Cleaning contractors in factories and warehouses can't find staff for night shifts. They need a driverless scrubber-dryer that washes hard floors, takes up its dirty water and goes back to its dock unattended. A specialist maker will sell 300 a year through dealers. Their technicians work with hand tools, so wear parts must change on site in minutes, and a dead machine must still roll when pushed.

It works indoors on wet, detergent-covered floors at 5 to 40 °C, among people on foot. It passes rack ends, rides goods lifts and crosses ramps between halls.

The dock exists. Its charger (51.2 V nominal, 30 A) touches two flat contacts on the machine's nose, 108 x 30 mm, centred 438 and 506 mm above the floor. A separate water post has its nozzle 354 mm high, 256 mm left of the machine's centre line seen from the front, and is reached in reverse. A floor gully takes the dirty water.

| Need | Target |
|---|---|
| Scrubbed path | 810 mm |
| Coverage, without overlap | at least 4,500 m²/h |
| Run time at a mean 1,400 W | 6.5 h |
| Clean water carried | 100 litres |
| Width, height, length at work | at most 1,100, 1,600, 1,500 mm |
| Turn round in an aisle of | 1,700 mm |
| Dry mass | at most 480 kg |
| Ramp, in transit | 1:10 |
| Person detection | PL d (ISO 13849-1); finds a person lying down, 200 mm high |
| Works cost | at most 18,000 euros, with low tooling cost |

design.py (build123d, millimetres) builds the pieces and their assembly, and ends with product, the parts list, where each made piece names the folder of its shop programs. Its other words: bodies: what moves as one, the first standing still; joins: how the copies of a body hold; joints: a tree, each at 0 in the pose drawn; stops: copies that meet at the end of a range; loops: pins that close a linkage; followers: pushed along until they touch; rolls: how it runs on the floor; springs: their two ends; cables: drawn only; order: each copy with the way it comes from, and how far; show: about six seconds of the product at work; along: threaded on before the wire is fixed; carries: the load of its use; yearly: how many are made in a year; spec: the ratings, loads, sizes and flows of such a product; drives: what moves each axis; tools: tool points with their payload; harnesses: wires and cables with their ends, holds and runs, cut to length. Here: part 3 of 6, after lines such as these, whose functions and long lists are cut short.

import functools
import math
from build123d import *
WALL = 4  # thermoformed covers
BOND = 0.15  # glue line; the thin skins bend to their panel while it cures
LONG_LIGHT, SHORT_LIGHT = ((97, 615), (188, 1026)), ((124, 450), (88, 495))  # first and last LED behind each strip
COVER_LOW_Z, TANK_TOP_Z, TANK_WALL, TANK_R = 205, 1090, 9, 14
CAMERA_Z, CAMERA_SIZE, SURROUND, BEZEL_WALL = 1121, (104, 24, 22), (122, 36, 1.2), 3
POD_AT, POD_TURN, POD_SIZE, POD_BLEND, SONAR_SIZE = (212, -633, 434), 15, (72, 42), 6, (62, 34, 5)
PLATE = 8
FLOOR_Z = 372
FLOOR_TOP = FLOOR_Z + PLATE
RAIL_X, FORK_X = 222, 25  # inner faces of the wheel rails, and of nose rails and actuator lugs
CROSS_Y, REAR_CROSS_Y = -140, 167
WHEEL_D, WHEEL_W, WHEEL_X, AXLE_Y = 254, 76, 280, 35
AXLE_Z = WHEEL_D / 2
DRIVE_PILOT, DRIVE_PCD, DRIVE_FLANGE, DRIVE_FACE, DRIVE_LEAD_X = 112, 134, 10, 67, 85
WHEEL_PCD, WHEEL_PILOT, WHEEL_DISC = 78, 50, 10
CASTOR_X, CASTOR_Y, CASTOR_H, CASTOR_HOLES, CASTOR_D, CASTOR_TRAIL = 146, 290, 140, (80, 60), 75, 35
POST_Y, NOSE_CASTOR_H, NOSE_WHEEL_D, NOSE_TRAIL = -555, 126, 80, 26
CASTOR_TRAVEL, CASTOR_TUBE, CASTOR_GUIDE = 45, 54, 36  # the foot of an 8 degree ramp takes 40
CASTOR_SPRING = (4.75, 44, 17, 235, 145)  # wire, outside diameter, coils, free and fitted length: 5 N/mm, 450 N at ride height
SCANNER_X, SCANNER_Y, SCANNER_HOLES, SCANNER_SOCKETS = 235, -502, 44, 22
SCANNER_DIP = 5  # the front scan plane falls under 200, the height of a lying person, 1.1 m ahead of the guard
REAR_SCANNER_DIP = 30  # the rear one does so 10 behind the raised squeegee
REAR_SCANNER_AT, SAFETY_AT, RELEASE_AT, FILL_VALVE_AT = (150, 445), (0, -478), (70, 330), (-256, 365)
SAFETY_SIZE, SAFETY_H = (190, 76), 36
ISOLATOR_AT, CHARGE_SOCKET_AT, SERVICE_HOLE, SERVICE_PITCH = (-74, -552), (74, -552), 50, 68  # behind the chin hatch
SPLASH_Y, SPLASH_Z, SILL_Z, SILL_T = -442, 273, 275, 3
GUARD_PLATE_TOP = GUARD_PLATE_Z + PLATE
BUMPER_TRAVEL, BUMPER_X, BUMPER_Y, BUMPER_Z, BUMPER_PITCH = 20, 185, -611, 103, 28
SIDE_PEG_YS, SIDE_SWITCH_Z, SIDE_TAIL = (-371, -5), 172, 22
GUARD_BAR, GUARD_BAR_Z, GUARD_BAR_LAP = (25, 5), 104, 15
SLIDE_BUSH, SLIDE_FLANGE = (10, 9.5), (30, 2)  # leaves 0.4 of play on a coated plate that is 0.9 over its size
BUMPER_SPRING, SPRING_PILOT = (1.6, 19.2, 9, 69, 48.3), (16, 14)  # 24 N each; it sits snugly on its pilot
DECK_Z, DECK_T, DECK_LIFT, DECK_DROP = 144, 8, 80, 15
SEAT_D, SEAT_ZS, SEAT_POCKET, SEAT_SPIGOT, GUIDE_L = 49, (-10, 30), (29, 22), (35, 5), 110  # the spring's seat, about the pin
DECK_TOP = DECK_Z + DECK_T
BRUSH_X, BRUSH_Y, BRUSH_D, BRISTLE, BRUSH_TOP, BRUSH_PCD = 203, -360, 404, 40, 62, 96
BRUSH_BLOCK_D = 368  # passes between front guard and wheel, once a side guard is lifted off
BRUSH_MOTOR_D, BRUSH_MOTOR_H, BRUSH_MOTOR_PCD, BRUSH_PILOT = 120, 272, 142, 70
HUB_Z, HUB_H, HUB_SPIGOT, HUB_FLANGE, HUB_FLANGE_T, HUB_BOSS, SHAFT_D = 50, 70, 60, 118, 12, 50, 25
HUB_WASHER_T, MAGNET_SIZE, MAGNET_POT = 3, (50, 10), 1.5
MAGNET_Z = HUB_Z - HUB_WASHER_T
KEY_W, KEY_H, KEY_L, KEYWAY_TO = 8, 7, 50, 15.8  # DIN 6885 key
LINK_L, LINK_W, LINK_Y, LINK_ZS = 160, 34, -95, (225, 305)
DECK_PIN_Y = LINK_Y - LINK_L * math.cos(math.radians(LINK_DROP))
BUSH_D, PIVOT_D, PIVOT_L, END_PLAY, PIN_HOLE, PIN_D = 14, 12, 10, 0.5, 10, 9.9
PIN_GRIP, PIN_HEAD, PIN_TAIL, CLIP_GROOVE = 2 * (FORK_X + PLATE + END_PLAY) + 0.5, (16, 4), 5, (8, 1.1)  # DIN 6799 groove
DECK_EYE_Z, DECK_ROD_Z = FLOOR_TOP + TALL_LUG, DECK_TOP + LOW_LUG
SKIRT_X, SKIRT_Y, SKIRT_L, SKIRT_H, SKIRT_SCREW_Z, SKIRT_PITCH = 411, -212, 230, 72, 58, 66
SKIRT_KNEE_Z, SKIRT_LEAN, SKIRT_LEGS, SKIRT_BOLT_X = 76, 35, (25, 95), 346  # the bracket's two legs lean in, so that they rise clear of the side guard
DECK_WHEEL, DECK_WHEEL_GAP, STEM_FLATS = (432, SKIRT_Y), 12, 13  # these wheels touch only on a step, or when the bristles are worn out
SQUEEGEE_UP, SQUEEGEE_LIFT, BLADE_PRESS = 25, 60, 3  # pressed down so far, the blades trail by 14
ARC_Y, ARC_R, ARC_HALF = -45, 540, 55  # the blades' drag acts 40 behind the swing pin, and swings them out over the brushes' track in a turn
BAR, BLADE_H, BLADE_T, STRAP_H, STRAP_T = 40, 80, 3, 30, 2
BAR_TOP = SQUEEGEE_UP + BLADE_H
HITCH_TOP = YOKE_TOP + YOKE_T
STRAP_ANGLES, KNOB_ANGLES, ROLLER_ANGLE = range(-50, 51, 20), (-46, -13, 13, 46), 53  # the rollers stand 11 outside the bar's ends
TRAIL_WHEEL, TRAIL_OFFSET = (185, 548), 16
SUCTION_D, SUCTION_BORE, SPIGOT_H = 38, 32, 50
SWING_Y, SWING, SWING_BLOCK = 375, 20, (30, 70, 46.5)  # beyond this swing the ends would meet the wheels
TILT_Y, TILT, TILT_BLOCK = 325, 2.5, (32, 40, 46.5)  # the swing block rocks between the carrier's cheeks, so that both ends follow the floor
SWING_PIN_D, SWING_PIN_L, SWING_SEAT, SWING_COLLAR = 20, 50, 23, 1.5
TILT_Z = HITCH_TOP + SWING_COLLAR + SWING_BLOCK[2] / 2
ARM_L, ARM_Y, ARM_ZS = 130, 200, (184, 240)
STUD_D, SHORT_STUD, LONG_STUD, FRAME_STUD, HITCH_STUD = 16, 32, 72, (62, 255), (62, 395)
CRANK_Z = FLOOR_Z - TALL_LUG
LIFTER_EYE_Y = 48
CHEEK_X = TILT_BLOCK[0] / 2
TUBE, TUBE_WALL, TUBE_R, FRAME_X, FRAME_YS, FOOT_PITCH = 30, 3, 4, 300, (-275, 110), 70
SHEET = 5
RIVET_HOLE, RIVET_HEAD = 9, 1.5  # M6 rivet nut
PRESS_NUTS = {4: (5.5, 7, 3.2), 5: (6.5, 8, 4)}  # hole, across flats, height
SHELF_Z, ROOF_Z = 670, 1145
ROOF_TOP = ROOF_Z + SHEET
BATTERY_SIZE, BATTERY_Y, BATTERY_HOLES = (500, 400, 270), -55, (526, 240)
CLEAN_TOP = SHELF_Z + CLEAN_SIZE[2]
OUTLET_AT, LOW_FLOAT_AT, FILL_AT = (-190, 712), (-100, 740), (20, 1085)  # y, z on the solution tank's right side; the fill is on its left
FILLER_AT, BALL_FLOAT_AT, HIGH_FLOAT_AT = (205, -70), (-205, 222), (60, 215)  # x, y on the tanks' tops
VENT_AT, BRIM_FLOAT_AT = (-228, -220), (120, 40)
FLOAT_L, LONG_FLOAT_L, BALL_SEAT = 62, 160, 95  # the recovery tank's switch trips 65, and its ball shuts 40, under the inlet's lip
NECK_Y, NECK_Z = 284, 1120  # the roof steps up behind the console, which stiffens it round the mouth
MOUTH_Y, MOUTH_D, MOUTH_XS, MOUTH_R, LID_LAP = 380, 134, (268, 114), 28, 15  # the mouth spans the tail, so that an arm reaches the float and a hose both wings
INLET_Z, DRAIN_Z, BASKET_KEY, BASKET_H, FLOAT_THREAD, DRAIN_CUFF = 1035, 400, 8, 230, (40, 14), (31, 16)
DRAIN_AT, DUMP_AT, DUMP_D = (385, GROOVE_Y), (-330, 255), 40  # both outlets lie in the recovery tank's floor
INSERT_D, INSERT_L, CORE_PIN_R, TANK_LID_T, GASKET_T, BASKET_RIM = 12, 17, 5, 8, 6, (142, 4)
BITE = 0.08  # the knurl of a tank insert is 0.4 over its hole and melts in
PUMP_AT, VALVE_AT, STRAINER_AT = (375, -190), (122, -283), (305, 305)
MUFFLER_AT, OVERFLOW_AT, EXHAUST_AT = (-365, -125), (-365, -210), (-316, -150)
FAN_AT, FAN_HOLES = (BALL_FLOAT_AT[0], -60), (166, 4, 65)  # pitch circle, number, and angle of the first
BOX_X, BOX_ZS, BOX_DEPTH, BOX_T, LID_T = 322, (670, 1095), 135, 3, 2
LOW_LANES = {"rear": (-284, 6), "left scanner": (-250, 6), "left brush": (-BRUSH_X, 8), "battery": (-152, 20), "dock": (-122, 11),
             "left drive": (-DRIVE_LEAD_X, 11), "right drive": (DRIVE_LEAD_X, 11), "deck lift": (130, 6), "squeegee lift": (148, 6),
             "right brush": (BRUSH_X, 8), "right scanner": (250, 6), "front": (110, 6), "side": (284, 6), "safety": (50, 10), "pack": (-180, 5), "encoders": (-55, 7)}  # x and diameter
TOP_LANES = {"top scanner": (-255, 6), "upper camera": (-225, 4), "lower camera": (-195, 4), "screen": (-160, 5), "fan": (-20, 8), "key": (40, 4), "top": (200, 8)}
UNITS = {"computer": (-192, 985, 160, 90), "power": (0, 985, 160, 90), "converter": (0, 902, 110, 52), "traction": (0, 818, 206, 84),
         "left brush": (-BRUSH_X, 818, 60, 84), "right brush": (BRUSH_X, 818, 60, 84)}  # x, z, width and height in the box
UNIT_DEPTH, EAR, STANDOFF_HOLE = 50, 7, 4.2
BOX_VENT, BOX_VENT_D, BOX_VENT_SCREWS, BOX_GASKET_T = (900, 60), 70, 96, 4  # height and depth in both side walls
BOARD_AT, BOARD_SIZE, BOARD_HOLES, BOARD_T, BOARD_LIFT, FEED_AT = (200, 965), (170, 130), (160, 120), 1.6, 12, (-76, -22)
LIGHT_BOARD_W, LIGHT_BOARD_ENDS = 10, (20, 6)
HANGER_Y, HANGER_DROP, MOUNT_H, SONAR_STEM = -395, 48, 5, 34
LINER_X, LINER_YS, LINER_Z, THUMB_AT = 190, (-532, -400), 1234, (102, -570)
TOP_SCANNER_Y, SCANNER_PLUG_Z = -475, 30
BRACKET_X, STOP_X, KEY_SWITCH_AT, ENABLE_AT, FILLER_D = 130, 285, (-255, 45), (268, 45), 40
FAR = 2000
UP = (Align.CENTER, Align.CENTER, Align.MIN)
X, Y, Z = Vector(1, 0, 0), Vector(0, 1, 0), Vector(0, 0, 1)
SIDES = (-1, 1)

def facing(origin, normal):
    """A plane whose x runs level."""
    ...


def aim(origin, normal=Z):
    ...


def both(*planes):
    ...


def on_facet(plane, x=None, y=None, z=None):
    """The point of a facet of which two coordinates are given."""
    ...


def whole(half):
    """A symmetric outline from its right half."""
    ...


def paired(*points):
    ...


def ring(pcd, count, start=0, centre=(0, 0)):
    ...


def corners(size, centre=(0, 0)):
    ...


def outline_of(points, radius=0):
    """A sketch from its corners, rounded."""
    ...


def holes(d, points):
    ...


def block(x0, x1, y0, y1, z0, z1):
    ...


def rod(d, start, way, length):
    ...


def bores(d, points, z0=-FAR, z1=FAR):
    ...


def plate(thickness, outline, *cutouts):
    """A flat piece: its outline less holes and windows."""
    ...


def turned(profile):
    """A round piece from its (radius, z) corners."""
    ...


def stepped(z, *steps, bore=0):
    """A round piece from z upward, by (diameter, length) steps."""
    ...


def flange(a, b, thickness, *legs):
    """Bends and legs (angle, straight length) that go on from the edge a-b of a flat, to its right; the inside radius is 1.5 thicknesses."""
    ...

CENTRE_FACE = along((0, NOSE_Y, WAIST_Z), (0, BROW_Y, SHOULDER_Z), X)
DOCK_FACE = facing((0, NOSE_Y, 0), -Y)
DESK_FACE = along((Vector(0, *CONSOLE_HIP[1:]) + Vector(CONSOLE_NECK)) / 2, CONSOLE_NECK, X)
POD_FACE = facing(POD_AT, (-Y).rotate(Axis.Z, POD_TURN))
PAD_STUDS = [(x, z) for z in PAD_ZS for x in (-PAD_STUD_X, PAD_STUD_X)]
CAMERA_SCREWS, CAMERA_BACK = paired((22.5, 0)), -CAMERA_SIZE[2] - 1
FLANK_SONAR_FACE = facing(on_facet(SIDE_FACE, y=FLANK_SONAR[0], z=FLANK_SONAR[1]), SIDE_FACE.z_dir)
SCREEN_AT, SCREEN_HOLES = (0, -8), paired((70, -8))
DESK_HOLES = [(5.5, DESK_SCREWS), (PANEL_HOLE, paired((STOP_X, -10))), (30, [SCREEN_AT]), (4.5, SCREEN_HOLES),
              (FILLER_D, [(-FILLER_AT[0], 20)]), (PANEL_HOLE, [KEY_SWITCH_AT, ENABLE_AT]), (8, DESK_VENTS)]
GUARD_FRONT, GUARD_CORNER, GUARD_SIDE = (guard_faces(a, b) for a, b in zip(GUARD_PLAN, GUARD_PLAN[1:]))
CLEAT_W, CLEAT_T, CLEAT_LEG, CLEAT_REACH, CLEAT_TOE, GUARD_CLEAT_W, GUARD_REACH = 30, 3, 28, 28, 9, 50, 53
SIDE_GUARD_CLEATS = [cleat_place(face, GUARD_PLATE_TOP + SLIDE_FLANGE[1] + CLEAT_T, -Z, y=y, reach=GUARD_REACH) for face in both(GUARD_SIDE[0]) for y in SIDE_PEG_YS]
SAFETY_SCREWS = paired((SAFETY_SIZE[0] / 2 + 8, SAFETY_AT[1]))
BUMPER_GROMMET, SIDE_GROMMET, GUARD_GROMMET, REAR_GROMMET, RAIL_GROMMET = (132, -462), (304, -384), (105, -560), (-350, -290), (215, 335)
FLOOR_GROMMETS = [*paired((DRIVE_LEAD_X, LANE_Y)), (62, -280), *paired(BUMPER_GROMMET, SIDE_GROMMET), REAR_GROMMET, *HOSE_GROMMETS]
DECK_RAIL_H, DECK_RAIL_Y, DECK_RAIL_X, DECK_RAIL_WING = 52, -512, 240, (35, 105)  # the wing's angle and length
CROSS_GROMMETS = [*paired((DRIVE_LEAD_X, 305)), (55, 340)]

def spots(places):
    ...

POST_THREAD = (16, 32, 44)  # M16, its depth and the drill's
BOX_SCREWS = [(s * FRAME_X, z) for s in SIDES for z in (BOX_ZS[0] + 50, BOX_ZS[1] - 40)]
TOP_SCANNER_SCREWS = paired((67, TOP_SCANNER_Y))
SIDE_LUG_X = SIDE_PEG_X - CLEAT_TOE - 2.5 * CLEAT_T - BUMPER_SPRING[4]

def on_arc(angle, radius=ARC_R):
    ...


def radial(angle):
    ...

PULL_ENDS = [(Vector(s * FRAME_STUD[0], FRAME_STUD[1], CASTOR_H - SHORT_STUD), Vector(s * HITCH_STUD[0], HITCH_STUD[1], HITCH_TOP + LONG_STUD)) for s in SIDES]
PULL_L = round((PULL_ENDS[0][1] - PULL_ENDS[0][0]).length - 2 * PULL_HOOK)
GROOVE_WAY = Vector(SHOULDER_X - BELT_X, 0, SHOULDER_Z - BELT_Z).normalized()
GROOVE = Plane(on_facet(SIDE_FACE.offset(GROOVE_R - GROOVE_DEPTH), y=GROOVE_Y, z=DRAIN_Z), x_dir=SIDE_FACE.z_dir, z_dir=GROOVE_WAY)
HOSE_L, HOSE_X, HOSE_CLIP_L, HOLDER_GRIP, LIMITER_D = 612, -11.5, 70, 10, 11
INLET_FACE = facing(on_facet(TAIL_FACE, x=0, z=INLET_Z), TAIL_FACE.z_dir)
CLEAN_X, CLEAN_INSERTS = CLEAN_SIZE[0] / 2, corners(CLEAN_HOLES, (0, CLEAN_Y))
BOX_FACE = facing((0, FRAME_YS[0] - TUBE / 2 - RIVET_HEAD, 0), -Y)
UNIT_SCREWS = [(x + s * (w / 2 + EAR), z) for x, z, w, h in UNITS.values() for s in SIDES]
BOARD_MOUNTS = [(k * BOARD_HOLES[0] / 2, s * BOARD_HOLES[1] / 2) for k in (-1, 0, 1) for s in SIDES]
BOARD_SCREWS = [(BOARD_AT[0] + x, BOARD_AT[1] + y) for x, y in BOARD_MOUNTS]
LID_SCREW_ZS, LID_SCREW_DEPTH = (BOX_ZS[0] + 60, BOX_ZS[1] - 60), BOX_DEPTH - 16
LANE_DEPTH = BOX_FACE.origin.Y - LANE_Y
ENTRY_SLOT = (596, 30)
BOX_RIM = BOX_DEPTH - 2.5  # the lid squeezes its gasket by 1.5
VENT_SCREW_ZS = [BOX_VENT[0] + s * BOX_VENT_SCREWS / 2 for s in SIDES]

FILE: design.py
def make_electronics_box():
    """Its walls meet in closed corners, which are filled with sealant."""
    bend = 2.5 * BOX_T
    x, z0, z1 = BOX_X - bend, BOX_ZS[0] + bend, BOX_ZS[1] - bend
    rim = [(-x, z0), (x, z0), (x, z1), (-x, z1)]
    with BuildPart() as box:
        add(plate(BOX_T, outline_of(rim), holes(6.6, BOX_SCREWS), holes(PRESS_NUTS[4][0], UNIT_SCREWS), holes(STANDOFF_HOLE, BOARD_SCREWS)))
        for a, b in zip(rim, rim[1:] + rim[:1]):
            relief = (Vector(b) - Vector(a)).normalized() * 2
            add(flange(Vector(a) + relief, Vector(b) - relief, BOX_T, (90, BOX_RIM - bend)))
        shy = BOX_T + 0.2
        add([block(x0, x0 + BOX_T, BOX_ZS[0] + shy, BOX_ZS[1] - shy, bend + 1, BOX_RIM) for x0 in (-BOX_X, BOX_X - BOX_T)])
        add([block(shy - BOX_X, BOX_X - shy, z, z + BOX_T, bend + 1, BOX_RIM) for z in (BOX_ZS[0], BOX_ZS[1] - BOX_T)])
        add([rod(BOX_VENT_D, (-FAR, *BOX_VENT), X, 2 * FAR), *(rod(PRESS_NUTS[4][0], (-FAR, z, BOX_VENT[1]), X, 2 * FAR) for z in VENT_SCREW_ZS)], mode=Mode.SUBTRACT)
        with BuildSketch(Plane.XZ):
            with Locations((0, LANE_DEPTH)):
                RectangleRounded(*ENTRY_SLOT, 5)
            add(holes(5.5, paired((BRUSH_X, BOX_FACE.origin.Y - HANGER_Y))))
        extrude(amount=-FAR, mode=Mode.SUBTRACT)
        add([rod(PRESS_NUTS[4][0], (-FAR, z, LID_SCREW_DEPTH), X, 2 * FAR) for z in LID_SCREW_ZS], mode=Mode.SUBTRACT)
    return box.part


def make_box_lid():
    x, (z0, z1) = BOX_X - 1.5 * LID_T + 0.1, BOX_ZS
    with BuildPart() as lid:
        add(plate(LID_T, outline_of(whole([(x, z0), (x, z1)]))))
        add(flange((x, z0), (x, z1), LID_T, (-90, 24)))
        add(flange((-x, z1), (-x, z0), LID_T, (-90, 24)))
        add(flange((x - 2, z1), (2 - x, z1), LID_T, (-90, 24)))  # a drip lip
        add([rod(4.5, (-FAR, z, LID_SCREW_DEPTH - BOX_DEPTH), X, 2 * FAR) for z in LID_SCREW_ZS], mode=Mode.SUBTRACT)
    return lid.part


def make_box_gasket():
    """Closed-cell foam, taped into the lid."""
    size, centre = (2 * BOX_X - 3, BOX_ZS[1] - BOX_ZS[0]), (0, sum(BOX_ZS) / 2)
    return plate(BOX_GASKET_T, outline_of(corners(size, centre), 2), outline_of(corners([v - 24 for v in size], centre), 4))


def make_control_board():
    return plate(BOARD_T, outline_of(corners(BOARD_SIZE)), holes(3.2, BOARD_MOUNTS), holes(3, [(FEED_AT[0] + s * 6.2, FEED_AT[1] - 6) for s in SIDES]))  # the feed socket's pegs


def light_seats(face, light):
    """Places of a light board inside the front panel, left and right: the origin under its first LED, x toward the last."""
    seats = []
    for s in SIDES:
        a, b = (on_facet(face.offset(-WALL - BOND), x=s * x, z=z) for x, z in light)
        seats.append(Plane(a - face.z_dir * BOARD_T, x_dir=b - a, z_dir=face.z_dir))
    return seats, round((b - a).length)


LONG_SEATS, LONG_SPAN = light_seats(CENTRE_FACE, LONG_LIGHT)
SHORT_SEATS, SHORT_SPAN = light_seats(DOCK_FACE, SHORT_LIGHT[::-1])


def light_board(span):
    return plate(BOARD_T, outline_of(corners((span + sum(LIGHT_BOARD_ENDS), LIGHT_BOARD_W), ((span + LIGHT_BOARD_ENDS[1] - LIGHT_BOARD_ENDS[0]) / 2, 0))))


def make_long_light_board():
    return light_board(LONG_SPAN)


def make_short_light_board():
    return light_board(SHORT_SPAN)


# ================================================================ bought units
def unit(*solids, less=()):
    """A bought part: its outside, less its holes."""
    with BuildPart() as part:
        add(list(solids))
        if less:
            add(list(less), mode=Mode.SUBTRACT)
    return part.part


def case(width, depth, z0, z1, radius=4, at=(0, 0)):
    with BuildPart() as part:
        with BuildSketch(Plane((*at, z0))):
            RectangleRounded(width, depth, min(radius, min(width, depth) / 2 - 0.5))
        extrude(amount=z1 - z0)
    return part.part


def oval(length, width, z0, z1):
    with BuildPart() as part:
        with BuildSketch(Plane.XY.offset(z0)):
            SlotOverall(length, width)
        extrude(amount=z1 - z0)
    return part.part


def hexagon(across_flats, z0, z1):
    with BuildPart() as part:
        with BuildSketch(Plane.XY.offset(z0)):
            RegularPolygon(across_flats / 2, 6, major_radius=False)
        extrude(amount=z1 - z0)
    return part.part


def elbow(d, bore, z0, rise, radius, run):
    """A pipe up the z axis that turns toward +x at the height `rise`."""
    with BuildPart() as part:
        with BuildLine(Plane.XZ):
            FilletPolyline((0, z0), (0, rise), (run, rise), radius=radius)
        with BuildSketch(Plane.XY.offset(z0)):
            Circle(d / 2)
            Circle(bore / 2, mode=Mode.SUBTRACT)
        sweep()
    return part.part


def tyre(d, width, bore, edge):
    r, w = d / 2, width / 2
    return turned([(bore / 2, -w), (r - edge, -w), (r, edge - w), (r, w - edge), (r - edge, w), (bore / 2, w)])


HEADS = {"ISO4762": {4: (7, 4, 3), 5: (8.5, 5, 4), 6: (10, 6, 5), 8: (13, 8, 6), 10: (16, 10, 8)},
         "ISO7380": {3: (5.7, 1.65, 2), 4: (7.6, 2.2, 2.5), 5: (9.5, 2.75, 3)}}  # head diameter and height, key


@functools.cache
def screw(standard, d, length):
    across, high, key = HEADS[standard][d]
    crown = across * (0.45 if standard == "ISO4762" else 0.3)
    shank = [(0, -length), (d / 2 - 0.5, -length), (d / 2, 0.5 - length), (d / 2, 0)]
    return unit(turned([*shank, (across / 2, 0), (across / 2, high - (across / 2 - crown)), (crown, high), (0, high)]), less=[hexagon(key, high * 0.45, high)])


@functools.cache
def nut(d, thin=False):
    across, high = ({16: (22, 6), 22: (27, 6), 40: (46, 7)} if thin else {5: (8, 4.7), 10: (16, 8.4), 12: (18, 10.8), 16: (24, 14.8)})[d]
    return unit(hexagon(across, 0, high), less=bores(d, [(0, 0)]))


@functools.cache
def press_nut(d):
    """Its knurled collar is pressed into the sheet below z = 0."""
    hole, across, high = PRESS_NUTS[d]
    return unit(hexagon(across, 0, high), rod(hole, (0, 0, 0), -Z, 1), less=bores(d, [(0, 0)]))


def make_rivet_nut():
    """Drawn without the collar that folds out behind the tube's wall."""
    return unit(stepped(-11, (RIVET_HOLE, 11), (13, RIVET_HEAD), bore=6), less=bores(7.2, [(0, 0)], -4.5))


@functools.cache
def shoulder_screw(length):
    return unit(stepped(-length - 16, (10, 16), (PIVOT_D - 0.04, length), (18, 9)), less=[hexagon(6, 4, 9)])


def make_swing_pin():
    return unit(stepped(-SWING_PIN_L - 22, (16, 22), (SWING_PIN_D - 0.04, SWING_PIN_L), (30, 14)), less=[hexagon(10, 5, 14)])


def make_swing_bush():
    return stepped(0, (30, SWING_COLLAR), (SWING_SEAT, 15), bore=SWING_PIN_D + 0.05)


def make_hub_magnet():
    """z = 0 is the back of its pot."""
    return unit(stepped(0, MAGNET_SIZE, bore=8.5), less=bores(22, [(0, 0)], MAGNET_POT))


@functools.cache
def make_bush():
    return stepped(0, (20, 1), (BUSH_D, PLATE), bore=PIVOT_D + 0.05)


def make_clip():
    return unit(stepped(0, (16, 1), bore=CLIP_GROOVE[0]), less=[block(0, 10, -3.3, 3.3, 0, 1)])


def make_drive_housing():
    """z = 0 is the rail's outer face."""
    lead = DRIVE_LEAD_X - RAIL_X - PLATE
    return unit(stepped(-195, (84, 72), (104, 113), (DRIVE_PILOT, 10), (152, DRIVE_FLANGE), (110, 43)), rod(20, (0, 0, lead), Y, 53),
                rod(12, (0, 0, BRAKE_ARM[2]), Y, BRAKE_ARM[1]),
                less=[*bores(9, ring(DRIVE_PCD, 6)), rod(60.1, (0, 0, 15), Z, 50)])


def make_drive_output():
    return unit(stepped(15.1, (60, 38.9), (100, DRIVE_FACE - 54), (WHEEL_PILOT - 0.1, 8)), less=bores(10, ring(WHEEL_PCD, 5), 54, DRIVE_FACE))


def make_wheel():
    """Drawn on the drive's axis, like the drive."""
    middle = WHEEL_X - RAIL_X - PLATE
    return unit(Pos(0, 0, middle) * tyre(WHEEL_D, WHEEL_W, WHEEL_PILOT, 8),
                less=[rod(186, (0, 0, 0), Z, DRIVE_FACE), rod(186, (0, 0, DRIVE_FACE + WHEEL_DISC), Z, 50), *bores(11, ring(WHEEL_PCD, 5)),
                      *(stepped(middle + dz, (WHEEL_D + 2, 4), bore=WHEEL_D - 8) for dz in (-14, 10))])


def castor_fork(height, d, width, trail, top):
    """A swivelling fork with its axle; z = 0 is the mounting face."""
    axle = d / 2 - height
    with BuildPart() as fork:
        with BuildSketch(Plane.YZ):
            add(outline_of([(-22, -top - 1), (trail - 10, axle - 12), (trail + 12, axle - 12), (24, -top - 1)], 4))
        extrude(amount=width / 2 + 5, both=True)
        add(block(-width / 2 - 0.5, width / 2 + 0.5, -99, 99, -height, -top - 8), mode=Mode.SUBTRACT)
        add(stepped(-top - 9, (72, 8.9), (30, top - 3)))
        add(rod(12, (-width / 2 - 8, trail, axle), X, width + 16))
    return fork.part


def make_castor_top():
    """Its tube holds the spring and guides the slider."""
    top = CASTOR_SPRING[4] + CASTOR_GUIDE
    return unit(case(100, 84, -4, 0, 10), stepped(-4, (CASTOR_TUBE, top + 8)), less=[*bores(9, corners(CASTOR_HOLES)), *bores(CASTOR_TUBE - 8, [(0, 0)], z1=top)])


def make_castor_slider():
    """Carries the swivel's race; a circlip in the tube ends its way down."""
    return unit(stepped(-CASTOR_TRAVEL - 8, (70, 4), (CASTOR_TUBE - 8.1, CASTOR_TRAVEL + 4 + CASTOR_GUIDE)), less=bores(30.1, [(0, 0)], z1=-3))


def make_castor_fork():
    return castor_fork(CASTOR_H, CASTOR_D, 38, CASTOR_TRAIL, 8 + CASTOR_TRAVEL)


def make_castor_wheel():
    return tyre(CASTOR_D, 38, 12.1, 5)


def make_nose_castor_top():
    return unit(stepped(-16, (70, 16), (POST_THREAD[0], 28)), less=[rod(30.1, (0, 0, -3), -Z, 20)])


def make_nose_castor_fork():
    return castor_fork(NOSE_CASTOR_H, NOSE_WHEEL_D, 42, NOSE_TRAIL, 16)


def make_nose_castor_wheel():
    return tyre(NOSE_WHEEL_D, 42, 12.1, 12)


SUPPORT_D, SUPPORT_STEM, TRAIL_STEM = 50, (62, 86), (68, 108)


def support_fork(trail):
    """z = 0 is the floor under its wheel."""
    r = SUPPORT_D / 2
    yoke = unit(block(-12.5, 12.5, -13, trail + 13, r - 10, SUPPORT_D + 8), less=[block(-9.5, 9.5, -50, 50, 0, SUPPORT_D + 4)])
    return unit(yoke, rod(6, (-14, trail, r), X, 28))


def make_support_fork():
    """The flats of its stem line it up, and two nuts set its height."""
    flats = [Rot(0, 0, a) * block(STEM_FLATS / 2, 10, -10, 10, *SUPPORT_STEM) for a in (0, 180)]
    return unit(support_fork(0), stepped(SUPPORT_D + 8, (22, 4), (16, SUPPORT_STEM[1] - SUPPORT_STEM[0])), less=flats)


def make_trail_fork():
    return unit(support_fork(TRAIL_OFFSET), stepped(SUPPORT_D + 8, (32, 2), (14, 5)))


def make_trail_stem():
    return unit(stepped(SUPPORT_D + 10.1, (32, 7.9), (12, TRAIL_STEM[1] - TRAIL_STEM[0])), less=bores(14.1, [(0, 0)], z1=SUPPORT_D + 15.1))


def make_support_wheel():
    return tyre(SUPPORT_D, 18, 6.1, 3)


ROLLER_L = 35


def make_end_roller():
    return unit(tyre(84, ROLLER_L - 1, PIVOT_D + 0.1, 3), less=[stepped(12, (60, 6), bore=26)])


def actuator_housing(retracted):
    """The rear pin lies along x through the origin, the rod points to +z and the motor lies at +y."""
    return unit(rod(20, (-10, 0, 0), X, 20), block(-10, 10, -9, 9, 0, 15), case(44, 82, 14, 44, 21, (0, 19)), stepped(44, (36, retracted - 64)), rod(36, (0, 39, 44), Z, 58),
                rod(12, (0, 42, 14), -Z, 10), less=[rod(PIN_HOLE, (-20, 0, 0), X, 40), rod(20.2, (0, 0, 20), Z, 300)])


def actuator_rod(retracted):
    """The origin is its pin."""
    return unit(stepped(20 - retracted, (20, retracted - 8)), less=[rod(PIN_HOLE, (-20, 0, 0), X, 40)])


DECK_RETRACTED, LIFTER_RETRACTED = 205, 135


def make_brush_motor():
    """z = 0 is the deck's top."""
    return unit(stepped(-16, (BRUSH_PILOT, 16), (160, 10), (BRUSH_MOTOR_D + 4, 66), (BRUSH_MOTOR_D - 8, 150), (BRUSH_MOTOR_D, 10)),
                case(60, 56, 236, BRUSH_MOTOR_H, 8, (0, 16)), rod(18, (0, 0, BRUSH_MOTOR_H - 12), -Y, 24),
                less=[*bores(9, ring(BRUSH_MOTOR_PCD, 4, 45)), rod(35.1, (0, 0, -20), Z, 70)])


SHAFT_END, KEY_Z = 2, 12  # above the hub's underside


def make_brush_shaft():
    """z = 0 is the hub's underside."""
    return unit(stepped(SHAFT_END, (SHAFT_D - 0.03, HUB_H - SHAFT_END), (35, DECK_TOP + 49.9 - HUB_Z - HUB_H)),
                less=[rod(8, (0, 0, 0), Z, 24), block(SHAFT_D / 2 - 4, 20, -KEY_W / 2, KEY_W / 2, KEY_Z, KEY_Z + KEY_L)])


def make_key():
    return unit(block(0, KEY_H, 0.015 - KEY_W / 2, KEY_W / 2 - 0.015, 0, KEY_L))


def make_brush():
    """z = 0 is the floor. Three rings of bristles stand under a block whose gutter flings the water through its outer holes.
    The hub's magnet holds it by the steel floor of its cup, and three screw heads drive it."""
    r = BRUSH_D / 2
    rings = [turned([(r - k - 30, 0), (r - k, 0), (r - k - 20, BRISTLE), (r - k - 46, BRISTLE)]) for k in (0, 34, 68)]
    return unit(stepped(BRISTLE - 7, (72, 7), (BRUSH_BLOCK_D, BRUSH_TOP - BRISTLE)), *rings,
                less=[stepped(BRUSH_TOP - 10, (220, 11), bore=140), *bores(14, ring(BRUSH_PCD, 3), BRUSH_TOP - 9), *bores(16, ring(208, 6)),
                      *bores(HUB_SPIGOT + 0.3, [(0, 0)], MAGNET_Z - MAGNET_SIZE[1])])


def make_star_knob():
    return unit(stepped(-30, (8, 30), (18, 40), (24, 10), (40, 16)), less=bores(13, ring(46, 6), 50, 70))


def make_strap_bolt():
    """Its square neck stands in the front strap."""
    return unit(turned([(0, -60), (3, -60), (3, 0), (8, 0), (7, 1.6), (4, 3.4), (0, 3.8)]), block(-3, 3, -3, 3, -4, 0))


def make_wing_nut():
    with BuildPart() as wing_nut:
        with BuildSketch(Plane.XZ):
            add(outline_of(whole([(5, 2), (16, 9), (15, 16), (9, 16), (4, 7)]), 1))
        extrude(amount=1.2, both=True)
        Cone(6.5, 5, 8, align=UP)
        Hole(3)
    return wing_nut.part


def spring_stud(height):
    """A spring is hooked into its eye, so high over the face that it is screwed into."""
    return unit(stepped(-PLATE, (10, PLATE), (STUD_D, height - 26), (9, 31)), less=[rod(4, (-STUD_D, 0, height), X, 2 * STUD_D)])


def make_slide_bush():
    return stepped(0, (SLIDE_BUSH[0] - 0.06, SLIDE_BUSH[1]), SLIDE_FLANGE, bore=5.3)


def make_spring_pilot():
    return unit(stepped(-PLATE, (10, PLATE), SPRING_PILOT), less=[hexagon(8, SPRING_PILOT[1] - 6, SPRING_PILOT[1])])


SWITCH_L, SWITCH_TAIL = 24, 26


def make_bumper_switch():
    """z = 0 is the lug's face."""
    return unit(stepped(-SWITCH_TAIL, (16, SWITCH_TAIL), (20, SWITCH_L)), less=bores(8.1, [(0, 0)], -18))


def make_switch_plunger():
    return turned([(0, 8), (4, 8), (4, BUMPER_SPRING[4] - 2), (1, BUMPER_SPRING[4]), (0, BUMPER_SPRING[4])])


SAFETY_PORTS = {"board": ("M23 10", 4, 18), "encoders": ("M12 12", 30, -20), "release": ("M8 4", -28, 20),
                "left scanner": ("M12 8", -76, -20), "right scanner": ("M12 8", 76, -20), "left rear scanner": ("M12 8", -46, -20), "right rear scanner": ("M12 8", -16, -20),
                "left bumper": ("M8 4", -78, 20), "right bumper": ("M8 4", 78, 20), "left side": ("M8 4", -54, 20), "right side": ("M8 4", 54, 20)}  # plug, x and y


def make_safety_controller():
    sockets = [rod(int(by.split()[0][1:]) + 2, (x, y, SAFETY_H), Z, PORT_H) for by, x, y in SAFETY_PORTS.values()]
    return unit(case(*SAFETY_SIZE, 0, SAFETY_H), case(SAFETY_SIZE[0] + 32, 24, 0, 4), *sockets, less=bores(5.5, paired((SAFETY_SCREWS[1][0], 0))))


RELEASE_PIVOT, RELEASE_SWING, RELEASE_SENSOR_AT, RELEASE_SENSOR_L = (0, 15, -20), 60, (-7, 48, -20), 50
BRAKE_ARM = (0, 54, -165)  # where a Bowden cable meets a wheel motor's release lever


def make_release_base():
    """Hangs under the floor plate; the two cables leave toward -y."""
    base = unit(case(72, 24, -4, 0), block(-17, 17, -35, 58, -32, 0), *(rod(8, (x, -35, -20), -Y, 10) for x in (-9, 9)),
                less=[block(-5.1, 5.1, -2, 59, -33, -6), rod(12, (0, *RELEASE_SENSOR_AT[1:]), -X, 20), *bores(5.5, paired((28, 0)))])
    return unit(base, rod(8, Vector(RELEASE_PIVOT) - X * 10, X, 20))


def make_release_lever():
    """The origin is its pivot."""
    return unit(rod(22, (-5, 0, 0), X, 10), block(-5, 5, 0, 60, -6, 6), rod(18, (0, 52, 0), Y, 68), less=[rod(8.1, (-6, 0, 0), X, 12)])


def make_release_sensor():
    """Sees the steel lever only while it is home and the brakes are free to close; z = 0 is its face, and its collar seats on the lever's base."""
    return unit(stepped(0, (12, RELEASE_SENSOR_L)), hexagon(17, 10, 14))


SERVICE_TOP, ISOLATOR_STUDS = 30, [(0, -13), (0, 13)]


def service_base():
    """Flange and barrel of a unit that is screwed under the floor plate, at z = 0, and wired above it."""
    return unit(case(SERVICE_HOLE + 6, SERVICE_PITCH + 14, -4, 0, 14), stepped(0, (SERVICE_HOLE - 1, SERVICE_TOP)), less=bores(5.5, [(0, s * SERVICE_PITCH / 2) for s in SIDES]))


def make_isolator():
    return unit(service_base(), stepped(-16, (44, 12)), *bores(8, ISOLATOR_STUDS, SERVICE_TOP, SERVICE_TOP + 14), less=bores(12.1, [(0, 0)], z1=0))


def make_isolator_handle():
    return unit(stepped(-21, (40, 4.9), (12, 16)), case(12, 46, -42, -21, 5))


def make_charge_socket():
    """Its mouth faces the hatch."""
    return unit(service_base(), case(46, 52, -44, -4), less=[block(-18.5, 18.5, -30, -4, -38, -22)])


FILL_PORT, FILL_TAIL = (0, 22, -18), (0, -66, -18)


def make_fill_valve():
    """Hangs under the tail, ahead of the rear scanners' view to the rear; the dock coupling is screwed into its rear port."""
    return unit(case(72, 24, -4, 0), block(-16, 16, -50, FILL_PORT[1], -34, 0), rod(26, (0, -32, FILL_PORT[2]), -X, 52), rod(12, FILL_TAIL, Y, 20),
                less=[*bores(5.5, paired((28, 0))), rod(16, FILL_PORT, -Y, 14), rod(8, FILL_TAIL, Y, 90)])


def make_battery():
    """It slides out rearward on the floor plate, by two sunk handles."""
    w, d, h = BATTERY_SIZE
    pack = unit(case(w, d, 0, h, 10), case(BATTERY_HOLES[0] + 26, BATTERY_HOLES[1] + 50, 0, 4, 6),
                block(BATTERY_SOCKET[0] - 29, BATTERY_SOCKET[0] + 29, -d / 2 - 32, 0, BATTERY_SOCKET[1] - 40, BATTERY_SOCKET[1]),
                block(PACK_SOCKET_X - 12, PACK_SOCKET_X + 12, -d / 2 - 32, 0, BATTERY_SOCKET[1] - 24, BATTERY_SOCKET[1]),
                block(CHARGE_PORT_X - 19, CHARGE_PORT_X + 19, -d / 2 - 32, 0, BATTERY_SOCKET[1] - 30, BATTERY_SOCKET[1]),
                less=[*bores(9, corners(BATTERY_HOLES)), *(block(x - 60, x + 60, d / 2 - 24, d / 2, h - 110, h - 60) for x in (-140, 140))])
    return unit(pack, rod(8, (-210, d / 2 - 5, h - 85), X, 420))


BATTERY_SOCKET = (LOW_LANES["battery"][0], 130)  # x, and height over the floor plate
PACK_SOCKET_X, CHARGE_PORT_X = -205, 10  # CAN, from its management board; the port for a hand charger


def on_front(by, u, v, way=Z):
    return by, (u, v, UNIT_DEPTH + PORT_H), way


def on_side(by, name, way, shift):
    """A socket in the top, bottom or side of a unit, in the plane of the cable lanes."""
    _, _, w, h = UNITS[name]
    return by, (way.X * (w / 2 + PORT_H) or shift, way.Y * (h / 2 + PORT_H) or shift, LANE_DEPTH - BOX_T), way


PORT_H, STUD_PITCH, PAIR, QUAD = 4, 18, "pluggable 5.08 2", "pluggable 3.81 4"
PORTS = {  # plug, mouth and way out
    "computer": {**{name: on_side(by, "computer", Y, TOP_LANES[name][0] - UNITS["computer"][0])
                    for name, by in (("top scanner", "RJ45"), ("upper camera", "USB-A"), ("lower camera", "USB-A"), ("screen", "USB-C"))},
                 "left scanner": on_side("RJ45", "computer", -Y, -58), "right scanner": on_front("RJ45", 20, 22), "bus": on_front("pluggable 3.81 2", 58, 28),
                 "supply": on_side(PAIR, "computer", -Y, 50)},
    "power": {"battery": on_front("ring M6", -58, -20, -Y), "dock": on_front("ring M6", -14, -20, -Y), "traction": on_front("ring M6", 32, -20, -Y),
              "left brush": on_front("XT60", -62, 12), "right brush": on_front("XT60", 62, 12), "converter": on_front(PAIR, 66, -28),
              "fan": on_side("XT60", "power", Y, TOP_LANES["fan"][0]), "key": on_side("Micro-Fit 2x1", "power", Y, TOP_LANES["key"][0]),
              "coils": on_front("Micro-Fit 2x3", 30, 30)},
    "converter": {"supply": on_side(PAIR, "converter", X, 12), "board": on_side(PAIR, "converter", X, -12), "computer": on_side(PAIR, "converter", -X, -12)},
    "traction": {"supply": on_front("ring M6", 32, 16, Y), "bus in": on_front(QUAD, 86, 14), "bus out": on_front(QUAD, -86, 14),
                 "left": on_side("M23 10", "traction", -Y, -DRIVE_LEAD_X), "right": on_side("M23 10", "traction", -Y, DRIVE_LEAD_X),
                 "encoders": on_side("M12 12", "traction", -Y, LOW_LANES["encoders"][0])},
    "brush": {"supply": on_front("XT60", 0, 32), "bus in": on_front(QUAD, 15, 12), "bus out": on_front(QUAD, -15, 12), "motor": on_side("M17 8", "left brush", -Y, 0)},
}


def port_body(by, point, way):
    if by.startswith("ring"):
        return unit(case(2 * STUD_PITCH, 18, UNIT_DEPTH, point[2], 2, point[:2]), *bores(6, [(point[0] + s * STUD_PITCH / 2, point[1]) for s in SIDES], point[2], point[2] + 10))
    return aim(point, way) * (rod(26, (0, 0, 0), -Z, PORT_H) if by.startswith(("M17", "M23")) else case(18, 16, -PORT_H, 0, 1))


def make_tie_mount():
    """The bundle lies along x."""
    return unit(case(25, 25, 0, 1.5, 2), case(12, 8, 1.5, MOUNT_H, 1), less=[block(-2.6, 2.6, -9, 9, 1.5, 3.5)])


def box_unit(name, fins=0):
    """A cased unit on the box's back wall, with its sockets and an ear at each side."""
    _, _, w, h = UNITS[name]
    slots = [block(x - 2, x + 2, -h / 2, 0, UNIT_DEPTH - 8, UNIT_DEPTH) for x in ((k - (fins - 1) / 2) * 8 for k in range(fins))]
    return unit(case(w, h, 0, UNIT_DEPTH), case(w + 4 * EAR, 24, 0, 3), *(port_body(*port) for port in PORTS[name.split()[-1]].values()),
                less=[*bores(4.5, paired((w / 2 + EAR, 0))), *slots])


def cable_entry(lanes):
    """A split sealing frame: z = 0 is the box's outer face."""
    return unit(case(ENTRY_SLOT[0] + 14, ENTRY_SLOT[1] + 12, 0, 8, 6), case(*ENTRY_SLOT, -BOX_T - 3, 0, 5), less=[rod(d + 0.6, (x, 0, -20), Z, 40) for x, d in lanes.values()])


def make_cable_hanger():
    return unit(stepped(-BOX_T - 6, (5, BOX_T + 6), (20, 3), (8, HANGER_DROP - 9)), rod(15, (0, -6, HANGER_DROP), Y, 12), less=[rod(8.4, (0, -9, HANGER_DROP), Y, 18)])


def scanner_body():
    return unit(case(60, 60, -40, 0, 10), turned([(0, -40), (29, -40), (25, -78), (0, -78)]))


def make_corner_scanner():
    """Hangs under the floor plate on a wedge; its sockets stand up through it."""
    return unit(Pos(0, 0, -3) * Rot(SCANNER_DIP, 0, 0) * scanner_body(), case(62, 62, -6, 0, 10),
                *bores(16, [(0, s * SCANNER_SOCKETS / 2) for s in SIDES], 0, PLATE + 2), less=bores(5, paired((SCANNER_HOLES / 2, 0)), -10, 0))


def make_rear_scanner():
    """Hangs under the tail on a bracket that dips it to the rear; its socket points forward."""
    return unit(Pos(0, 14, -20) * Rot(-REAR_SCANNER_DIP, 0, 0) * scanner_body(), block(-25, 25, -10, 10, -24, 0), case(92, 24, -4, 0),
                rod(16, (0, 0, -22), -Y, 36), less=bores(5.5, paired((38, 0))))


def box_vent(depth):
    """A louvred hood over a filter mat; z = 0 is the box's outer face."""
    louvres = [block(-30, 30, y - 3, y + 3, depth - 3, depth) for y in range(-30, 31, 10)]
    return unit(case(80, 80, 0, depth, 6), case(24, BOX_VENT_SCREWS + 14, 0, 3),
                less=[*louvres, case(72, 72, -1, depth - 2, 4), *bores(4.5, [(0, s * BOX_VENT_SCREWS / 2) for s in SIDES])])


def make_filter_fan():
    return unit(box_vent(38), stepped(0, (32, 25)), block(-38, 38, -3, 3, 0, 3))


def make_top_scanner():
    return unit(case(116, 100, 0, 58, 16), case(150, 24, 0, 4, 6), rod(16, (0, 0, SCANNER_PLUG_Z), Y, 56), less=bores(5.5, paired((TOP_SCANNER_SCREWS[1][0], 0))))


def make_camera():
    length, height, depth = CAMERA_SIZE
    return unit(oval(length, height, -depth - 1, -1), less=[*(rod(d, (x, 0, -2), Z, 2) for x, d in ((-40, 10), (-15, 15), (22, 10))), *bores(3, CAMERA_SCREWS, z1=4 - depth)])


def make_sonar():
    """z = 0 is its back."""
    length, height, depth = SONAR_SIZE
    return unit(oval(length, height, 0, depth), rod(15.8, (0, 0, 0), -Z, SONAR_STEM), less=[Pos(x, 0) * stepped(depth - 1, (26, 1), bore=23) for x in (-14, 14)])


def make_beacon():
    with BuildPart() as beacon:
        add(stepped(-18, (22, 18), (92, 3), (64, 31)))
        fillet(beacon.edges().group_by(Axis.Z)[-1], 29)
    return beacon.part


def make_stop_button():
    """22 mm stop button with a 40 mm head and two break contacts."""
    with BuildPart() as button:
        add(stepped(-47, (21, 34), (22, 13), (29.5, 11), (20, 9), (40, 19)))
        fillet(button.edges().group_by(Axis.Z)[-1], 8)
    return button.part

def make_key_switch():
    """With its key drawn out."""
    return unit(stepped(-47, (21, 34), (22, 13), (30, 9), (19, 1.5)), less=[block(-1, 1, -4, 4, 0, 11)])


def make_touchscreen():
    return unit(case(196, 116, 0, 16, 8), rod(26, (0, 0, 0), -Z, WALL + 2), less=[case(156, 88, 15, 17, 1), *bores(4, paired((SCREEN_HOLES[1][0], 0)), 0, 9)])


FAN_INLET_Z, FAN_OUTLET_ZS = 28, (30, 85)
FAN_OUTLET = Vector(EXHAUST_AT) - Vector(FAN_AT)
BALL_FLOAT_RISE = ROOF_TOP + FAN_INLET_Z - TANK_TOP_Z


def make_fan():
    """Three stages on an inlet plenum; the inlet points to +y, and the outlet turns down beside the solution tank."""
    outlet = Plane(FAN_OUTLET, x_dir=-FAN_OUTLET, z_dir=Z).location * elbow(SUCTION_D, SUCTION_BORE, *FAN_OUTLET_ZS, 40, FAN_OUTLET.length - 60)
    housing = unit(stepped(0, (186, 5), (146, 125), (96, 42)), rod(SUCTION_D, (0, 0, FAN_INLET_Z), Y, 110), less=[rod(SUCTION_D - 2, Z * FAN_OUTLET_ZS[1], FAN_OUTLET, 80)])
    return unit(housing, outlet, less=[*bores(5.5, ring(*FAN_HOLES)), rod(SUCTION_BORE, (0, 0, FAN_INLET_Z), Y, 120), rod(136, (0, 0, 8), Z, 116)])


MUFFLER_H, HOSE_TAIL_H = 150, 40


def make_muffler():
    """Stands on the floor plate, and blows the wet air out under it."""
    return unit(stepped(-PLATE - 10, (FILLER_D, PLATE + 10), (64, MUFFLER_H - 30), (SUCTION_D, 30), bore=SUCTION_BORE), less=bores(58, [(0, 0)], 4, MUFFLER_H - 34))


def make_overflow_tail():
    return stepped(-PLATE - 10, (FILLER_D, PLATE + 10), (48, 6), (32, HOSE_TAIL_H - 6), bore=26)


def make_standpipe():
    """Leads the air from the ball float's seat through the tank's roof."""
    return unit(stepped(-BALL_SEAT, FLOAT_THREAD, (50, BALL_SEAT - FLOAT_THREAD[1]), (64, 4), bore=SUCTION_BORE), elbow(SUCTION_D, SUCTION_BORE, 4, BALL_FLOAT_RISE, 44, 70))


def make_ball_float():
    """A caged ball that shuts the fan's duct when the tank is full. It is unscrewed from the standpipe by hand, through the mouth."""
    low = -BALL_SEAT - 98
    windows = [Rot(0, 0, a) * block(-30, 30, -9, 9, low + 15, low + 85) for a in (0, 90)]
    cage = unit(stepped(low, (50, 98 + FLOAT_THREAD[1])), less=[rod(44, (0, 0, low + 3), Z, 95), *bores(FLOAT_THREAD[0], [(0, 0)], -BALL_SEAT - 1), *windows])
    return unit(cage, Pos(0, 0, low + 22) * Solid.make_sphere(20))


def make_inlet_pipe():
    return unit(elbow(SUCTION_D, SUCTION_BORE, -28, 48, 30, 60), stepped(0, (58, 4), bore=SUCTION_D - 1))


def make_basket():
    """Perforated stainless steel; it hangs in the tank's mouth, where a rib in a notch turns its window to the inlet."""
    d = MOUTH_D - 1
    slits = [Rot(0, 0, a) * block(-80, 80, -3, 3, 10 - BASKET_H, 100 - BASKET_H) for a in range(0, 180, 20)]
    return unit(stepped(-BASKET_H, (d, BASKET_H)), case(BASKET_RIM[0], BASKET_RIM[0], 0, BASKET_RIM[1], 6), *bores(BASKET_KEY - 2, [(0, -MOUTH_D / 2)], -60, 0),
                less=[rod(d - 2, (0, 0, 1 - BASKET_H), Z, BASKET_H + 10), rod(44, (0, 0, INLET_Z - NECK_Z), Y, 90), *slits])


def make_tank_insert():
    return unit(stepped(0, (INSERT_D + BITE, INSERT_L)), less=bores(8, [(0, 0)], 0, INSERT_L - 3))


def tank_elbow(seat, d, rise=24):
    return unit(elbow(d, d - 4, 0, rise, 10, 26), stepped(-TANK_WALL - 5, (seat, TANK_WALL + 5), (seat + 8, 6), bore=d - 4))


STRAINER_TAILS = paired((14, -46, -20))


def make_tap():
    """Shut-off tap and strainer bowl. It hangs under the tail, open to a hand from behind; both hoses leave toward -y."""
    return unit(case(92, 24, -4, 0), case(54, 54, -36, 0, 10), stepped(-100, (46, 64)), rod(16, (0, 0, -20), Y, 36), block(-22, 22, 36, 42, -25, -15),
                *(rod(12, p, Y, 22) for p in STRAINER_TAILS), less=[*bores(5.5, paired((38, 0))), *bores(40, [(0, 0)], -96, -12), *(rod(8, p, Y, 46) for p in STRAINER_TAILS)])


def make_dump_socket():
    """z = 0 is the tank's underside; its top is flush with the floor inside."""
    return unit(stepped(-22, (DUMP_D + 14, 22), (DUMP_D, TANK_WALL), bore=SUCTION_BORE), less=bores(DUMP_D, [(0, 0)], z1=-6))


def make_dump_valve():
    """Empties the recovery tank into the gully at the dock; z = 0 is the socket's underside."""
    return unit(stepped(-76, (SUCTION_D, 20), (58, 56), (DUMP_D, 14)), block(-22, 22, -66, 0, -52, -6), less=bores(SUCTION_BORE, [(0, 0)]))


def float_switch(length):
    return stepped(-length, (18, 45), (8, length - 45 - TANK_WALL - 3), (22, TANK_WALL + 3), (30, 6), (12, 10))


def make_pump():
    """Lies along y; both ports point up from its head."""
    return unit(case(56, 112, 0, 4, 6), case(58, 36, 4, 66, 8, (0, 20)), rod(54, (0, 2, 30), -Y, 42), *bores(12, paired((16, 20)), 66, 82),
                less=[*bores(5.5, [(0, -48), (0, 48)]), *bores(8, paired((16, 20)), 40, 90), rod(8, (-16, 20, 42), X, 32)])


def make_valve():
    """The water comes in on top and leaves through the floor plate."""
    return unit(case(68, 30, 0, 4, 6), stepped(-PLATE - 12, (12, PLATE + 12), (30, 44), (12, 16)), rod(28, (0, 0, 26), -Y, 48), less=[*bores(5.5, paired((26, 0))), *bores(7, [(0, 0)])])


TEE_Z = 16


def make_tee():
    return unit(stepped(-DECK_T, (6, DECK_T), (14, TEE_Z)), rod(13, (-22, 0, TEE_Z), X, 44), rod(12, (0, 0, TEE_Z), Y, 22), less=[rod(6, (-30, 0, TEE_Z), X, 60), rod(5.5, (0, 0, TEE_Z), Y, 30)])


def make_nozzle():
    return unit(elbow(10, 6, BRUSH_TOP + 12 - DECK_TOP, TEE_Z, 8, 20), stepped(0, (16, 6), bore=9))


def make_dock_coupling():
    """The robot backs this funnel onto the nozzle of the dock's water post, a metre from the charging pads; z = 0 is the fill valve's port."""
    return unit(stepped(-12, (16, 12), (22, 24), (32, 12), bore=8), less=[turned([(0, 12), (5.5, 12), (5.5, 26), (14, 36), (0, 36)])])


def make_drain_hose():
    """Drawn on the groove's axis: a cuff and a bend from the tank's spigot, the ribbed hose, and the capped cuff with its hanging peg."""
    x, low, cuff = HOSE_X, FLOOR_TOP - 43, Pos(*DRAIN_AT, FLOOR_TOP - DRAIN_CUFF[1])
    ribs = [(26, 14) if k % 2 else (24, 6) for k in range(48)]
    foot = GROOVE.from_local_coords((x, 0, 0))
    way = [GROOVE.to_local_coords(Vector(p)) for p in (foot, foot + GROOVE_WAY * ((low - foot.Z) / GROOVE_WAY.Z), (*DRAIN_AT, low), cuff.position)]
    with BuildPart() as bend:
        with BuildLine():
            FilletPolyline(*way, radius=24)
        with BuildSketch(Plane((x, 0, 0))):
            Circle(25 / 2)
            Circle(21 / 2, mode=Mode.SUBTRACT)
        sweep()
    return unit(unit(Pos(x, 0) * stepped(0, (26, 20), *ribs, (25, 22), (27, HOSE_L - 524), (8, 12)), less=[rod(21, (x, 0, 0), Z, HOSE_L - 20)]), bend.part,
                GROOVE.location.inverse() * cuff * unit(stepped(-2, (DRAIN_CUFF[0], DRAIN_CUFF[1] + 1), bore=22), less=bores(25 - BITE, [(0, 0)], 0)))


def make_hose_clip():
    d = DRAIN_CUFF[0]
    return unit(stepped(0, (d + 1.4, 9), bore=d), block(d / 2 + 0.2, d / 2 + 8, -10, 10, 0, 9))


def make_filler_elbow():
    return unit(elbow(32, 26, -12, 36, 20, 40), stepped(0, (42, 4), bore=30))


def make_filler():
    """Filler neck with its cap."""
    return unit(stepped(-40, (32, 28), (FILLER_D, 12), (56, 18)), less=[rod(26, (0, 0, -40), Z, 50)])


# ================================================================ places; copy 1 is on the left (-x), copy 2 on the right
def upright(x, thickness=PLATE):
    """Places of a plate drawn in y and z, whose inner face lies x from the centre."""
    return [Plane.YZ.offset(-x - thickness).location, Plane.YZ.offset(x).location]


def level(points, z, way=Z):
    return [aim((*p, z), way) for p in points]


def outward(x, points):
    """Places that face out of both sides at the given (y, z)."""
    return [aim((s * x, *p), X * s) for s in SIDES for p in points]


FLIP = Rot(180, 0, 0)
DRIVES = outward(RAIL_X + PLATE, [(AXLE_Y, AXLE_Z)])
CASTORS = level(paired((CASTOR_X, CASTOR_Y)), CASTOR_H)
CASTOR_AXLES = paired((CASTOR_X, CASTOR_Y + CASTOR_TRAIL, CASTOR_D / 2))
NOSE_CASTOR = Pos(0, POST_Y, NOSE_CASTOR_H)
NOSE_AXLE = (0, POST_Y + NOSE_TRAIL, NOSE_WHEEL_D / 2)
LINK_ROOTS, LINK_TIPS = [(LINK_Y, z) for z in LINK_ZS], [(DECK_PIN_Y, z - DECK_LIFT / 2) for z in LINK_ZS]
ARM_ROOTS, ARM_TIPS = [(ARM_Y, z) for z in ARM_ZS], [(ARM_Y + ARM_L, z) for z in ARM_ZS]
LINK_X, ARM_X = RAIL_X + PLATE, CHEEK_X + PLATE  # the faces that the bushes' flanges run on
PINS = [(BRUSH_Y, DECK_EYE_Z), (BRUSH_Y, DECK_ROD_Z), (LIFTER_EYE_Y, CRANK_Z), (ARM_Y, CRANK_Z)]
DECK_ACTUATOR, DECK_ROD = (Pos(0, *pin) * FLIP for pin in PINS[:2])
LIFTER, LIFTER_ROD = (Pos(0, *pin) * Rot(-90, 0, 0) for pin in PINS[2:])
DECK_RAIL = facing((0, DECK_RAIL_Y, GUARD_PLATE_TOP + DECK_RAIL_H / 2), -Y)
SKIRTS = outward(SKIRT_X, [(SKIRT_Y, 0)])
SUPPORTS, TRAILS = level(paired(DECK_WHEEL), DECK_WHEEL_GAP), level(paired(TRAIL_WHEEL), SQUEEGEE_UP + BLADE_PRESS)
SUPPORT_AXLES, TRAIL_AXLES = ([tuple(at.position + (0, trail, SUPPORT_D / 2)) for at in places] for places, trail in ((SUPPORTS, 0), (TRAILS, TRAIL_OFFSET)))
SUPPORT_NUTS = level(paired(DECK_WHEEL), SKIRT_KNEE_Z + 1.5 * SHEET, -Z) + level(paired(DECK_WHEEL), SKIRT_KNEE_Z + 2.5 * SHEET)
BUMPER_SWITCHES, BUMPER_GUIDES = ([aim(p, -Y) for p in paired((BUMPER_X + s * BUMPER_PITCH / 2, BUMPER_Y, BUMPER_Z))]
                                  + outward(SIDE_LUG_X, [(SIDE_PEG_YS[0] - s * BUMPER_PITCH / 2, SIDE_SWITCH_Z)]) for s in SIDES)  # front, then sides
SIDE_PEGS = level(spots(SIDE_GUARD_CLEATS), GUARD_PLATE_TOP - SLIDE_BUSH[1])
GUARD_BARS = [Plane(on_facet(face.offset(-WALL - BOND - CLEAT_T - GUARD_BAR[1] / 2), y=SIDE_PEG_YS[0] - GUARD_BAR_LAP, z=GUARD_BAR_Z), x_dir=face.y_dir, z_dir=Y).location
              for face in both(GUARD_SIDE[0])]
SWING_AXIS, TILT_AXIS = Pos(0, SWING_Y, HITCH_TOP), aim((0, TILT_Y, TILT_Z), -Y)
PULLS = [aim((a + b) / 2, b - a) * Pos(0, 0, -PULL_L / 2) for a, b in PULL_ENDS]
DECK_SPRING_SEAT, CASTOR_SPRINGS = Pos(0, BRUSH_Y, DECK_EYE_Z + SEAT_ZS[1]), [at * Pos(0, 0, CASTOR_GUIDE) for at in CASTORS]
ROLLERS = paired(on_arc(ROLLER_ANGLE))
ARC = Pos(0, ARC_Y, BAR_TOP - BAR / 2)
STRAP_BOLTS, WING_NUTS = ([ARC * aim(radial(a) * (ARC_R + s * (BAR / 2 + BLADE_T + STRAP_T + 0.05)), radial(a) * s) for a in STRAP_ANGLES] for s in SIDES)
BOX, DESK = BOX_FACE.location, DESK_FACE.location
UNIT_AT = {name: BOX * Pos(x, z, BOX_T) for name, (x, z, _, _) in UNITS.items()}
PODS = both(POD_FACE)
SONARS = [face.offset(1 - SONAR_SIZE[2]).location for face in PODS] + [face.offset(BOND).location for face in both(FLANK_SONAR_FACE)]
STOPS = [DESK * Pos(p) for p in reversed(DESK_HOLES[1][1])]
FILLER = DESK * Pos(DESK_HOLES[4][1][0])
KEY_SWITCH, ENABLE_BUTTON = DESK * Pos(KEY_SWITCH_AT), DESK * Pos(ENABLE_AT)
PAD_NUTS = [DOCK_FACE.location * Pos(*p, -WALL - 1) * FLIP for p in PAD_STUDS]
FILLER_ELBOW, VENT_ELBOW = Pos(*FILLER_AT, CLEAN_TOP) * Rot(0, 0, 90), Pos(*VENT_AT, CLEAN_TOP) * Rot(0, 0, 180)
TAP, RELEASE, FILL_VALVE, ISOLATOR, CHARGE_SOCKET, *REAR_SCANNERS = level([STRAINER_AT, RELEASE_AT, FILL_VALVE_AT, ISOLATOR_AT, CHARGE_SOCKET_AT, *paired(REAR_SCANNER_AT)], FLOOR_Z)
RELEASE_SENSOR = RELEASE * aim(RELEASE_SENSOR_AT, -X)
OUTLET_ELBOW, FILL_ELBOW = (Plane((s * CLEAN_X, *p), x_dir=-Z, z_dir=X * s).location for s, p in ((1, OUTLET_AT), (-1, FILL_AT)))
FLOATS = [aim((CLEAN_X, *LOW_FLOAT_AT), X), Pos(*BRIM_FLOAT_AT, CLEAN_TOP), Pos(*HIGH_FLOAT_AT, TANK_TOP_Z)]
DUMP_VALVE, WATER_PORT = Pos(*DUMP_AT, FLOOR_TOP - 22), FILL_VALVE * aim(FILL_PORT, Y)
BOX_VENTS = outward(BOX_X, [(BOX_FACE.origin.Y - BOX_VENT[1], BOX_VENT[0])])
BALL_FLOAT = Pos(*BALL_FLOAT_AT, TANK_TOP_Z) * Rot(0, 0, -90)
INLET = INLET_FACE.location * Rot(0, 0, -90)
FAN = Pos(*FAN_AT, ROOF_TOP)
GROMMETS = {"Floor plate-1": level(FLOOR_GROMMETS, FLOOR_TOP), "Cross member-1": [aim((x, CROSS_Y, z), -Y) for x, z in CROSS_GROMMETS],
            "Slot liner-1": [aim((0, LINER_YS[1] + 2.5 * LID_T, ROOF_TOP + SCANNER_PLUG_Z), Y)], "Guard plate-1": level(paired(GUARD_GROMMET), GUARD_PLATE_TOP),
            "Wheel rail-1": outward(RAIL_X + PLATE, [RAIL_GROMMET])[:1]}
PUMP, VALVE, BATTERY, SAFETY, MUFFLER, OVERFLOW = level([PUMP_AT, VALVE_AT, (0, BATTERY_Y), SAFETY_AT, MUFFLER_AT, OVERFLOW_AT], FLOOR_TOP)
TIE_MOUNTS = {name: Plane(at, x_dir=way, z_dir=normal).location for name, (at, way, normal) in {
    "screen": ((-70, -100, ROOF_TOP), Y, Z), "roof": ((70, -110, ROOF_TOP), Y, Z),
    "left stop": ((-285, 65, ROOF_TOP), Y - X, Z), "right stop": ((285, 30, ROOF_TOP), Y + X, Z),
    "key": ((255, -110, ROOF_TOP), Y + X * 0.4, Z),
    "hose": ((TUBE / 2 - FRAME_X, FILL_AT[0], SHELF_Z - 30), Z, -X), "rear loom": ((-345, -430, FLOOR_TOP), Y - X * 0.4, Z),
    **{f"{side} bumper": ((s * (BUMPER_GROMMET[0] - 6), SPLASH_Y - SHEET / 2, 310), Z, -Y) for side, s in zip(("left", "right"), SIDES)},
    **{f"{side} side": ((s * SCANNER_X, -455, FLOOR_TOP), X, Z) for side, s in zip(("left", "right"), SIDES)},
    "sill": ((-310, -170, FLOOR_Z), Y, -Z), "arch": ((-255, 100, FLOOR_Z), Y, -Z), "tail": ((-130, 240, FLOOR_Z), X + Y * 0.5, -Z), "release": ((110, 235, FLOOR_Z), X, -Z),
    "outlet": ((285, 110, FLOOR_Z), Y, -Z), "return": ((325, 110, FLOOR_Z), Y, -Z),
    **{name: (on_facet(CENTRE_FACE.offset(-WALL), x=x, z=z), CENTRE_FACE.y_dir, -CENTRE_FACE.z_dir) for name, x, z in (("nose", 0, 620), ("dock", -45, 580))}}.items()}
LID = Pos(0, MOUTH_Y, NECK_Z + GASKET_T)
